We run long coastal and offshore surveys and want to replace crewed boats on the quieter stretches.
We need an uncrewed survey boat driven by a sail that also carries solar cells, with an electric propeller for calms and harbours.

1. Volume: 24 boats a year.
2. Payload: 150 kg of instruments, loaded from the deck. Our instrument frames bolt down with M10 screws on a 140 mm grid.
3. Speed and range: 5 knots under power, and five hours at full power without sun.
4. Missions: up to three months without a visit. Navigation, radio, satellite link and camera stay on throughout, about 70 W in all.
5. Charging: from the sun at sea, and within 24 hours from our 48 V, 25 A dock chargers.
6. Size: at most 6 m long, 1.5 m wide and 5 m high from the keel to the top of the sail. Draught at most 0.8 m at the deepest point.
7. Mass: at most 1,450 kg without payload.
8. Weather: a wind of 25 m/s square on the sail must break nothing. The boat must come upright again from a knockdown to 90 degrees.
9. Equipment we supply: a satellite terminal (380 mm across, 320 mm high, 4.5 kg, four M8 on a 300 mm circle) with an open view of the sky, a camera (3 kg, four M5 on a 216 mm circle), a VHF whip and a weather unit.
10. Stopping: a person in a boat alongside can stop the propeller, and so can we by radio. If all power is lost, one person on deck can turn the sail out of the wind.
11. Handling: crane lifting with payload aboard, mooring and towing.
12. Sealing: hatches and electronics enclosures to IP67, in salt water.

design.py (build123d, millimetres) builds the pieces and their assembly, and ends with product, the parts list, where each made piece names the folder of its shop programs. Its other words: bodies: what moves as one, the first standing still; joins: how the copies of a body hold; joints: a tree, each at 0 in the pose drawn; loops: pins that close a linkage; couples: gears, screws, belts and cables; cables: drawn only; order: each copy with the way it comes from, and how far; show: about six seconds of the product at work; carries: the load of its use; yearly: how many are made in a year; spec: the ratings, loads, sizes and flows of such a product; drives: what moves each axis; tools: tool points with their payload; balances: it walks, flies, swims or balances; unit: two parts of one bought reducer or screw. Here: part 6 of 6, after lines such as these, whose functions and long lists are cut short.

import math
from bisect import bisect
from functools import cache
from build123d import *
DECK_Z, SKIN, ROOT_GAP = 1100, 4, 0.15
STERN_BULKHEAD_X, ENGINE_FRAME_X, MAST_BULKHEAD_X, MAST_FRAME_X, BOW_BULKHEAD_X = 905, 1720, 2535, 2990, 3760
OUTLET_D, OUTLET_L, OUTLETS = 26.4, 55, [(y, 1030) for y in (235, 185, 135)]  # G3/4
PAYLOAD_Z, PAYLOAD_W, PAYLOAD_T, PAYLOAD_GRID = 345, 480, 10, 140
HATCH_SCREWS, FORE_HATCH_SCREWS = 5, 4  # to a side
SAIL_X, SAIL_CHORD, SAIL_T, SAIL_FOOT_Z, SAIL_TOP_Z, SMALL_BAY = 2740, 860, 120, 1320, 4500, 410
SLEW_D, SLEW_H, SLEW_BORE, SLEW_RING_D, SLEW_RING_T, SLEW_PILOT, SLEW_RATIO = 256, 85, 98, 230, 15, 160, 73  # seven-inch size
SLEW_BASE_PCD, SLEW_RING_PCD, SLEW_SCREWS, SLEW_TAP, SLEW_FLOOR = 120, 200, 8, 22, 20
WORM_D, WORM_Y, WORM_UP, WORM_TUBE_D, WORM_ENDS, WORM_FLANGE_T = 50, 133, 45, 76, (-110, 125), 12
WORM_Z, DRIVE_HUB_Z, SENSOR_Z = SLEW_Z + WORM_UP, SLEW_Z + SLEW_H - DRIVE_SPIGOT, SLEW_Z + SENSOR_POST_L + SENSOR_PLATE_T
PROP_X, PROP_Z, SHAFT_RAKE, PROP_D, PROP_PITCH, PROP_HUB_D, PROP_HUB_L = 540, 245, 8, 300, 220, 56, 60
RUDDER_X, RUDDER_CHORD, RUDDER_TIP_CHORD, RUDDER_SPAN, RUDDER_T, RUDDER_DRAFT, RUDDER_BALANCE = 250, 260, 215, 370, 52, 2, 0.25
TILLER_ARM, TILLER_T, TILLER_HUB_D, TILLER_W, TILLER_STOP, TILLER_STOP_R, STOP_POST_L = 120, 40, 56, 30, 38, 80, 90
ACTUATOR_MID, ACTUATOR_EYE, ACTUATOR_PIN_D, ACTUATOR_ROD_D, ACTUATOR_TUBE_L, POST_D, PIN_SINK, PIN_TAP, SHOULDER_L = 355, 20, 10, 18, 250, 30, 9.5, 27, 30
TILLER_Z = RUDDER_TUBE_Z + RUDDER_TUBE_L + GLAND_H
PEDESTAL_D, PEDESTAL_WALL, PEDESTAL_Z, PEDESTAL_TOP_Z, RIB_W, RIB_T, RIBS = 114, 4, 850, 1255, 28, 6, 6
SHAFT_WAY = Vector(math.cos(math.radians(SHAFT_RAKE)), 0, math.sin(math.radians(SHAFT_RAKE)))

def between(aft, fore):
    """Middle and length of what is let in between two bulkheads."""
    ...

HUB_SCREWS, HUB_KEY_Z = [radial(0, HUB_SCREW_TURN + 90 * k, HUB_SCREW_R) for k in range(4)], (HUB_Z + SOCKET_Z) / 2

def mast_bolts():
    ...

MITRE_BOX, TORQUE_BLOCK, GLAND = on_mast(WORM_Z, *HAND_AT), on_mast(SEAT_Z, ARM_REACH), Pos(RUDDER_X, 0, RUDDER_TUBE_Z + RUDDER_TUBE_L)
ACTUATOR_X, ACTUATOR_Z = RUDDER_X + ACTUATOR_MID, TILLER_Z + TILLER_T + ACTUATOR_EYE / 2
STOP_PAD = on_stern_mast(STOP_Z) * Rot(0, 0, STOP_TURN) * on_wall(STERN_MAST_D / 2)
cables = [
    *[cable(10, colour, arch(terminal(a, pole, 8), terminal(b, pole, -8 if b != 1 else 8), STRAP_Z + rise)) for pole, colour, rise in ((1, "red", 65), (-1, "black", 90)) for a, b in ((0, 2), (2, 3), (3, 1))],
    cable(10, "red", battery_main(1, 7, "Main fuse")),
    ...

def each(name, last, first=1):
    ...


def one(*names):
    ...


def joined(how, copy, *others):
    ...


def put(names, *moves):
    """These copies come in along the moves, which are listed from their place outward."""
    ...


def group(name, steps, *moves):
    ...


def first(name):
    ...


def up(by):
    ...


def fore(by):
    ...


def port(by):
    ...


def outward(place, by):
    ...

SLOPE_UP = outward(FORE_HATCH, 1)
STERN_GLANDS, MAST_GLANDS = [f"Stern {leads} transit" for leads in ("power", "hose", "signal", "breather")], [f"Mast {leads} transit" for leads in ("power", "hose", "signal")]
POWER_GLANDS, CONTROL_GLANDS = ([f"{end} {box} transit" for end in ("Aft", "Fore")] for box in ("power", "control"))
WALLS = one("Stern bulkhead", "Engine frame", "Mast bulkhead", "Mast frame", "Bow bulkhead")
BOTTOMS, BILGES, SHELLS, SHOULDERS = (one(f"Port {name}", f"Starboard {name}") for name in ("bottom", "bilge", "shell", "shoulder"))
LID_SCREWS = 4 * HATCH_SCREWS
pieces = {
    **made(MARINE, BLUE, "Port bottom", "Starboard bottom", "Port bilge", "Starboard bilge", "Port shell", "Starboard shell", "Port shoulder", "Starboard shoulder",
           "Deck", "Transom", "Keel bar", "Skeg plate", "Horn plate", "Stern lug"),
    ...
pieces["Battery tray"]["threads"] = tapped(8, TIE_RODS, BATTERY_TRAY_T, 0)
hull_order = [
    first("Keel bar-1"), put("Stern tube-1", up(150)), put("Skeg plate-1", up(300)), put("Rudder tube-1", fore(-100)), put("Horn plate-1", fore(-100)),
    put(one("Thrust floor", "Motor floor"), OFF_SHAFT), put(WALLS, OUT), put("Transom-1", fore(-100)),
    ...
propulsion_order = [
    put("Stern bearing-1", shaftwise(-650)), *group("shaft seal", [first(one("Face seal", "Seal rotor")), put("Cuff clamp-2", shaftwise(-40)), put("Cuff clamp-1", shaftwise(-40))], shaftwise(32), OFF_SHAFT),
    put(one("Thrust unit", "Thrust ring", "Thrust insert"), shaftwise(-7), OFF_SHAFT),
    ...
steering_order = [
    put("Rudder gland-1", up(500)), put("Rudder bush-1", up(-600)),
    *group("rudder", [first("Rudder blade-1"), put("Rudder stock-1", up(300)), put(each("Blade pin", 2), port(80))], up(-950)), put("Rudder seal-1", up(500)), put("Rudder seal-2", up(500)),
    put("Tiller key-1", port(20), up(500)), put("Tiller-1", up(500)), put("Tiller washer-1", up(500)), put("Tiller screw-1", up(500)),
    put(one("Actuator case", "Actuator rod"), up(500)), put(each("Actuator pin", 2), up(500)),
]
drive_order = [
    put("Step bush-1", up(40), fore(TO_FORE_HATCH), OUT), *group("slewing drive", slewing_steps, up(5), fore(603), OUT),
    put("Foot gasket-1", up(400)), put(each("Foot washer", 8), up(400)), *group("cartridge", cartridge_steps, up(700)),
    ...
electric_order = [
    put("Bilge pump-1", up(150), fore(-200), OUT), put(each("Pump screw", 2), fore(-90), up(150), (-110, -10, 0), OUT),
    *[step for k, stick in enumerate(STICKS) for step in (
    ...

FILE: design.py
outfit_order = [
    put("Bracket pad-1", fore(-200)),
    *group("pedestal", [first("Pedestal bracket-1"), put("Pedestal tube-1", up(300)), put(each("Pedestal rib", RIBS), up(250)), put("Pedestal flange-1", up(50)), put("Pedestal plug-1", up(-50)),
                        put("Pedestal grommet-1", port(-100))], fore(-200)),
    put(each("Bracket bolt", 6), fore(-250)),
    *group("stern mast", [first("Stern mast-1"), put("Mast flange-1", up(-50)), put("Dome shelf-1", up(50)), put(each("Shelf gusset", 2), fore(-600)), put("Weather pad-1", fore(100)),
                          put("Whip boss-1", up(50)), put(each("Mast grommet", 2), fore(-600)), put("Pad grommet-1", fore(100)), put("Mast blank-1", port(-300)),
                          *[put(names, outward(STOP_PAD, 300)) for names in ("Stop pad-1", "Pad grommet-2", one("Stop station", "Stop button"), each("Stop screw", 2))],
                          put("Camera-1", up(-100), port(400)), put(each("Camera screw", 4), up(-300), port(400)), put("Dome-1", up(50)), put(each("Dome screw", 4), up(-320), port(400)), put("Whip-1", up(400)),
                          put("Weather unit-1", fore(100)), put(each("Weather screw", 2), fore(150)), put("Stick antenna-1", up(900))], up(300)),
    *[put(f"Mast bolt-{k + 1}", up(200), (4 * x, 4 * y, 0)) for k, (x, y) in enumerate(mast_bolts())],
    put(each("Hatch gasket", 3), up(50)), put(each("Hatch lid", 3), up(50)), put(each("Deck module", 3), up(50)), put(each("Hatch screw", 3 * LID_SCREWS), up(50)),
    *[put(name, SLOPE_UP * 200) for name in ("Fore gasket-1", "Fore lid-1", "Fore module-1", each("Fore hatch screw", 4 * FORE_HATCH_SCREWS))],
    *group("sail", [first("Mast hub-1"), put("Spar bush-1", up(50)), put("Spar-1", up(150)), put(each("Rail spacer", 4), up(SAIL_TOP_Z)), put("Sail rail-1", up(SAIL_TOP_Z)), put(each("Rail washer", 4), up(100), port(300)),
                    put(each("Rail screw", 4), up(100), port(300)), put("Sail combiner-1", up(100), port(300)), *[put(f"Sail rail-{k}", up(SAIL_TOP_Z)) for k in (2, 3, 4)], put("Spar plug-1", up(50)), put("Spar grommet-1", fore(500)),
                    put(each("Sail module", 4), fore(900)), put(each("Infill board", 2), fore(900)), put("Small module-1", port(-80)), put("Small module-2", port(80)),
                    put("Sail upright-1", fore(50)), put("Sail upright-2", fore(-50)), put(each("Corner screw", 8), fore(80)), put(each("Corner screw", 16, 9), fore(-80))], up(300)),
    *[put(f"Hub screw-{k + 1}", outward(place, 120)) for k, place in enumerate(HUB_SCREWS)],
]

product = {
    "name": "Solar sail uncrewed surface vessel",
    "yearly": 24,
    "pieces": pieces,
    "bodies": {
        "hull": ["Keel bar-1"],
        "sail": [*one("Sail shaft", "Lower cone", "Upper cone", "Drive key", "Drive hub", "Slewing ring", "Encoder ring", "Shaft plug", "Plug ring", "Sail connector", "Slip ring rotor"), *each("Slip ring screw", 3),
                 *each("Ring screw", SLEW_SCREWS), *each("Encoder screw", 2), *one("Hub key", "Mast hub", "Spar bush", "Spar", "Spar plug", "Spar grommet", "Sail combiner"), *each("Hub screw", 4), *each("Sail rail", 4),
                 *each("Rail spacer", 4), *each("Rail washer", 4), *each("Rail screw", 4), *each("Sail upright", 2), *each("Corner screw", 16), *each("Sail module", 4), *each("Infill board", 2), *each("Small module", 2)],
        "worm": one("Slewing worm", "Gearmotor shaft", "Gearmotor key", "Mitre output"),
        "hand drive": one("Mitre input", "Hand shaft", "Hand bush"),
        "propeller": [*one("Propeller shaft", "Propeller", "Propeller key", "Propeller washer", "Propeller nut", "Seal rotor", "Thrust insert", "Coupling", "Propulsion rotor"),
                      *each("Coupling key", 2), *each("Rotor screw", 2), *each("Insert screw", 2), *each("Coupling screw", 2)],
        "rudder": [*one("Rudder stock", "Rudder blade", "Tiller", "Tiller key", "Tiller washer", "Tiller screw", "Actuator pin"), *each("Blade pin", 2)],
        "actuator": ["Actuator case-1"],
        "ram": ["Actuator rod-1"],
    },
    "joins": [
        # MIG welds in aluminium
        *joined("weld", "Keel bar-1", *BOTTOMS, *BILGES, *SHELLS, *SHOULDERS, "Deck-1", "Stern tube-1", *WALLS[1:], "Thrust floor-1", "Motor floor-1"),
        *joined("weld", "Skeg plate-1", *BOTTOMS, "Stern tube-1", "Rudder tube-1", WALLS[0]), *joined("weld", "Horn plate-1", *BOTTOMS, "Rudder tube-1", "Transom-1"),
        *[[low, high, "weld"] for side in zip(BOTTOMS, BILGES, SHELLS, SHOULDERS) for low, high in zip(side, (*side[1:], "Deck-1"))],
        *[join for plate in BOTTOMS + BILGES + SHELLS + SHOULDERS for join in joined("weld", plate, "Transom-1", *WALLS)],
        *[join for plate in BOTTOMS + BILGES for join in joined("weld", plate, "Thrust floor-1", "Motor floor-1")], *[join for plate in BOTTOMS for join in joined("weld", plate, "Stern tube-1", "Rudder tube-1")],
        *[join for k in (1, 2) for join in joined("weld", f"Stringer-{k}", SHELLS[k - 1], "Transom-1", *WALLS)],
        *joined("weld", "Deck-1", "Transom-1", *WALLS, *each("Hatch coaming", 3), "Fore coaming-1", "Deck doubler-1"), *joined("weld", "Mast step-1", WALLS[2], *each("Stringer", 2)),
        *joined("weld", "Battery tray-1", "Battery grid-1", *WALLS[1:3]), *joined("weld", "Drive seat-1", *WALLS[2:4]), *joined("weld", "Payload tray-1", *WALLS[3:]),
        *joined("weld", "Steering shelf-1", "Transom-1", WALLS[0], "Rudder tube-1", "Actuator post-1", *each("Stop post", 2)),
        *[join for bar in each("Backing bar", 2) for join in joined("weld", bar, "Transom-1", "Steering shelf-1", "Deck-1")], *[join for rail in each("Box rail", 4) for join in joined("weld", rail, *WALLS[:2])],
        *[join for lug in each("Stern lug", 2) for join in joined("weld", lug, "Transom-1", "Deck-1")], *[join for block in each("Eye block", 2) for join in joined("weld", block, "Deck-1", WALLS[2])],
        *joined("weld", "Deck-1", "Bow cover-1", "Hand socket-1", "Stick lug-2"), ["Stick lug-1", WALLS[2], "weld"], ["Loop shelf-1", "Transom-1", "weld"],
        # TIG welds in the deck foot and the stern mast
        *joined("weld", "Deck foot-1", "Foot flange-1", *each("Foot gusset", 4)), *joined("weld", "Foot flange-1", *each("Foot gusset", 4)),
        *joined("weld", "Pedestal tube-1", "Pedestal bracket-1", "Pedestal flange-1"), *[join for rib in each("Pedestal rib", RIBS) for join in joined("weld", rib, *one("Pedestal tube", "Pedestal bracket", "Pedestal flange"))],
        *joined("weld", "Stern mast-1", "Mast flange-1", "Dome shelf-1", "Weather pad-1", "Stop pad-1", *each("Shelf gusset", 2)), *joined("weld", "Dome shelf-1", "Whip boss-1", *each("Shelf gusset", 2)),
        # Bedded in marine sealant
        *[[f"Deck module-{k}", f"Hatch lid-{k}", "glue"] for k in (1, 2, 3)], ["Fore module-1", "Fore lid-1", "glue"], ["Sail combiner-1", "Sail rail-1", "glue"],
        *joined("glue", "Transom-1", *each("Skin fitting", len(OUTLETS))), ["Deck foot-1", "Shaft sleeve-1", "glue"],
        *[[f"Small module-{k}", f"Infill board-{k}", "glue"] for k in (1, 2)], *joined("glue", "Sail rail-1", *each("Infill board", 2)), *joined("glue", "Sail rail-3", *each("Sail module", 4)),
        # Self-adhesive
        *joined("glue", "Battery grid-1", *each("Battery liner", 4)),
        # Bonded in epoxy
        *joined("glue", "Spar-1", "Mast hub-1", "Spar bush-1", *each("Sail rail", 4)), ["Step bush-1", "Mast step-1", "glue"],
        *[join for k in (1, 2) for join in joined("glue", f"Ballast sheet-{k}", "Keel bar-1", f"Ballast half-{k}")], ["Hand bush-1", "Hand shaft-1", "glue"],
        *joined("glue", "Rudder tube-1", "Rudder bush-1", "Rudder gland-1"), ["Stern bearing-1", "Stern tube-1", "glue"], ["Rudder blade-1", "Rudder stock-1", "glue"],
        # Lip seals are sold oversize and drawn at the size of their bores
        *joined("press", "Deck foot-1", *each("Mast seal", 2)), ["Mast seal-3", "Bearing cap-1", "press"], *joined("press", "Rudder gland-1", *each("Rudder seal", 2)),
        *joined("press", "Sail shaft-1", "Lower cone-1", "Upper cone-1"), *[join for spring in each("Blade pin", 2) for join in joined("press", spring, "Rudder stock-1", "Rudder blade-1")],
        ["Spar plug-1", "Spar-1", "press"], ["Pedestal plug-1", "Pedestal tube-1", "press"], ["Shaft plug-1", "Sail shaft-1", "rests"],
        ["Plug ring-1", "Shaft plug-1", "press"],  # stretched into its groove
        *joined("clamp", "Face seal-1", "Stern tube-1", *each("Cuff clamp", 2)),
        ["Spar grommet-1", "Spar-1", "snap"], *joined("snap", "Stern mast-1", *each("Mast grommet", 2), *each("Pad grommet", 2), "Mast blank-1"), ["Pedestal grommet-1", "Pedestal tube-1", "snap"],
        *[join for wall, glands in ((WALLS[0], STERN_GLANDS), (WALLS[2], MAST_GLANDS), ("Box-1", POWER_GLANDS), ("Box-2", CONTROL_GLANDS)) for join in joined("snap", wall, *one(*glands))],
    ],
    "joints": [
        {"name": "sail", "type": "hinge", "on": "hull", "moves": "sail", "at": [SAIL_X, 0, DECK_Z], "axis": [0, 0, 1]},
        {"name": "worm", "type": "hinge", "on": "hull", "moves": "worm", "at": [SAIL_X, WORM_Y, WORM_Z], "axis": [1, 0, 0]},
        {"name": "hand drive", "type": "hinge", "on": "hull", "moves": "hand drive", "at": list(MITRE_BOX.position), "axis": [0, 0, 1]},
        {"name": "propeller", "type": "hinge", "on": "hull", "moves": "propeller", "at": [PROP_X, 0, PROP_Z], "axis": list(SHAFT_WAY)},
        {"name": "rudder", "type": "hinge", "on": "hull", "moves": "rudder", "at": [RUDDER_X, 0, TILLER_Z], "axis": [0, 0, 1], "range": [-35, 35]},
        {"name": "actuator swing", "type": "hinge", "on": "hull", "moves": "actuator", "at": [ACTUATOR_X, TILLER_ARM, ACTUATOR_Z], "axis": [0, 0, 1]},
        {"name": "ram", "type": "slide", "on": "actuator", "moves": "ram", "at": [ACTUATOR_X - ACTUATOR_TUBE_L, TILLER_ARM, ACTUATOR_Z], "axis": [-1, 0, 0]},
    ],
    "loops": [{"between": ["ram", "rudder"], "at": [RUDDER_X, TILLER_ARM, ACTUATOR_Z], "axis": [0, 0, 1]}],
    "couples": [{"follows": "worm", "drive": "sail", "ratio": SLEW_RATIO, "between": ["Slewing worm-1", "Slewing ring-1"], "unit": True},
                {"follows": "hand drive", "drive": "worm", "ratio": -1, "between": ["Mitre input-1", "Mitre output-1"], "unit": True}],
    "drives": [{"joint": "sail", "by": one("Gearmotor", "Gearmotor shaft"), "rated": 480, "peak": 960, "speed": 8},  # 20 and 40 N m x 73 at 33 per cent
               {"joint": "rudder", "by": one("Actuator case", "Actuator rod"), "rated": 98, "peak": 120, "speed": 12},
               {"joint": "propeller", "by": one("Propulsion motor", "Propulsion rotor"), "rated": 24, "peak": 36, "speed": 7200}],
    "tools": [{"on": "Payload tray-1", "at": [between(MAST_FRAME_X, BOW_BULKHEAD_X)[0], 0, PAYLOAD_Z], "payload_kg": 150}],
    "balances": True,
    "cables": cables,
    "order": hull_order + propulsion_order + steering_order + drive_order + electric_order + outfit_order,
    "show": [{"move": {"sail": 60, "rudder": 30, "propeller": 720}, "seconds": 1.5}, {"move": {"sail": -125, "rudder": -30, "propeller": 2160}, "seconds": 3}, {"move": {"sail": 0, "rudder": 0, "propeller": 2880}, "seconds": 2}],
    "carries": [{"on": ["Payload tray-1"], "newtons": 1500}],
    # Afloat with the payload it draws 0.60 m amidships, lies 3 degrees by the stern and has 0.21 m of freeboard at the stem head; the sail's greatest load from astern leaves 0.09 m
    # Light it draws 0.56 m and lies 5 degrees by the stern, so a lighter payload is made up with trim weights on the tray
    # The metacentric height is 0.2 m with the payload, and the greatest righting moment 2.6 kN m, at 55 degrees; at 90 it is still 1.6. Ashore it needs a cradle
    "spec": {"size": [None, 1300, 4500], "grams": 1450000, "volts": 48, "watts": 3500, "ip": 67, "run_hours": 5,
             "loads": [{"on": "Spar-1", "newtons": 1300, "way": [0, 1, 0], "at": [SAIL_X, 0, (SAIL_FOOT_Z + SAIL_TOP_Z) / 2]}, {"joint": "sail", "newton_metres": 800}, {"joint": "rudder", "newton_metres": 100}]},
}
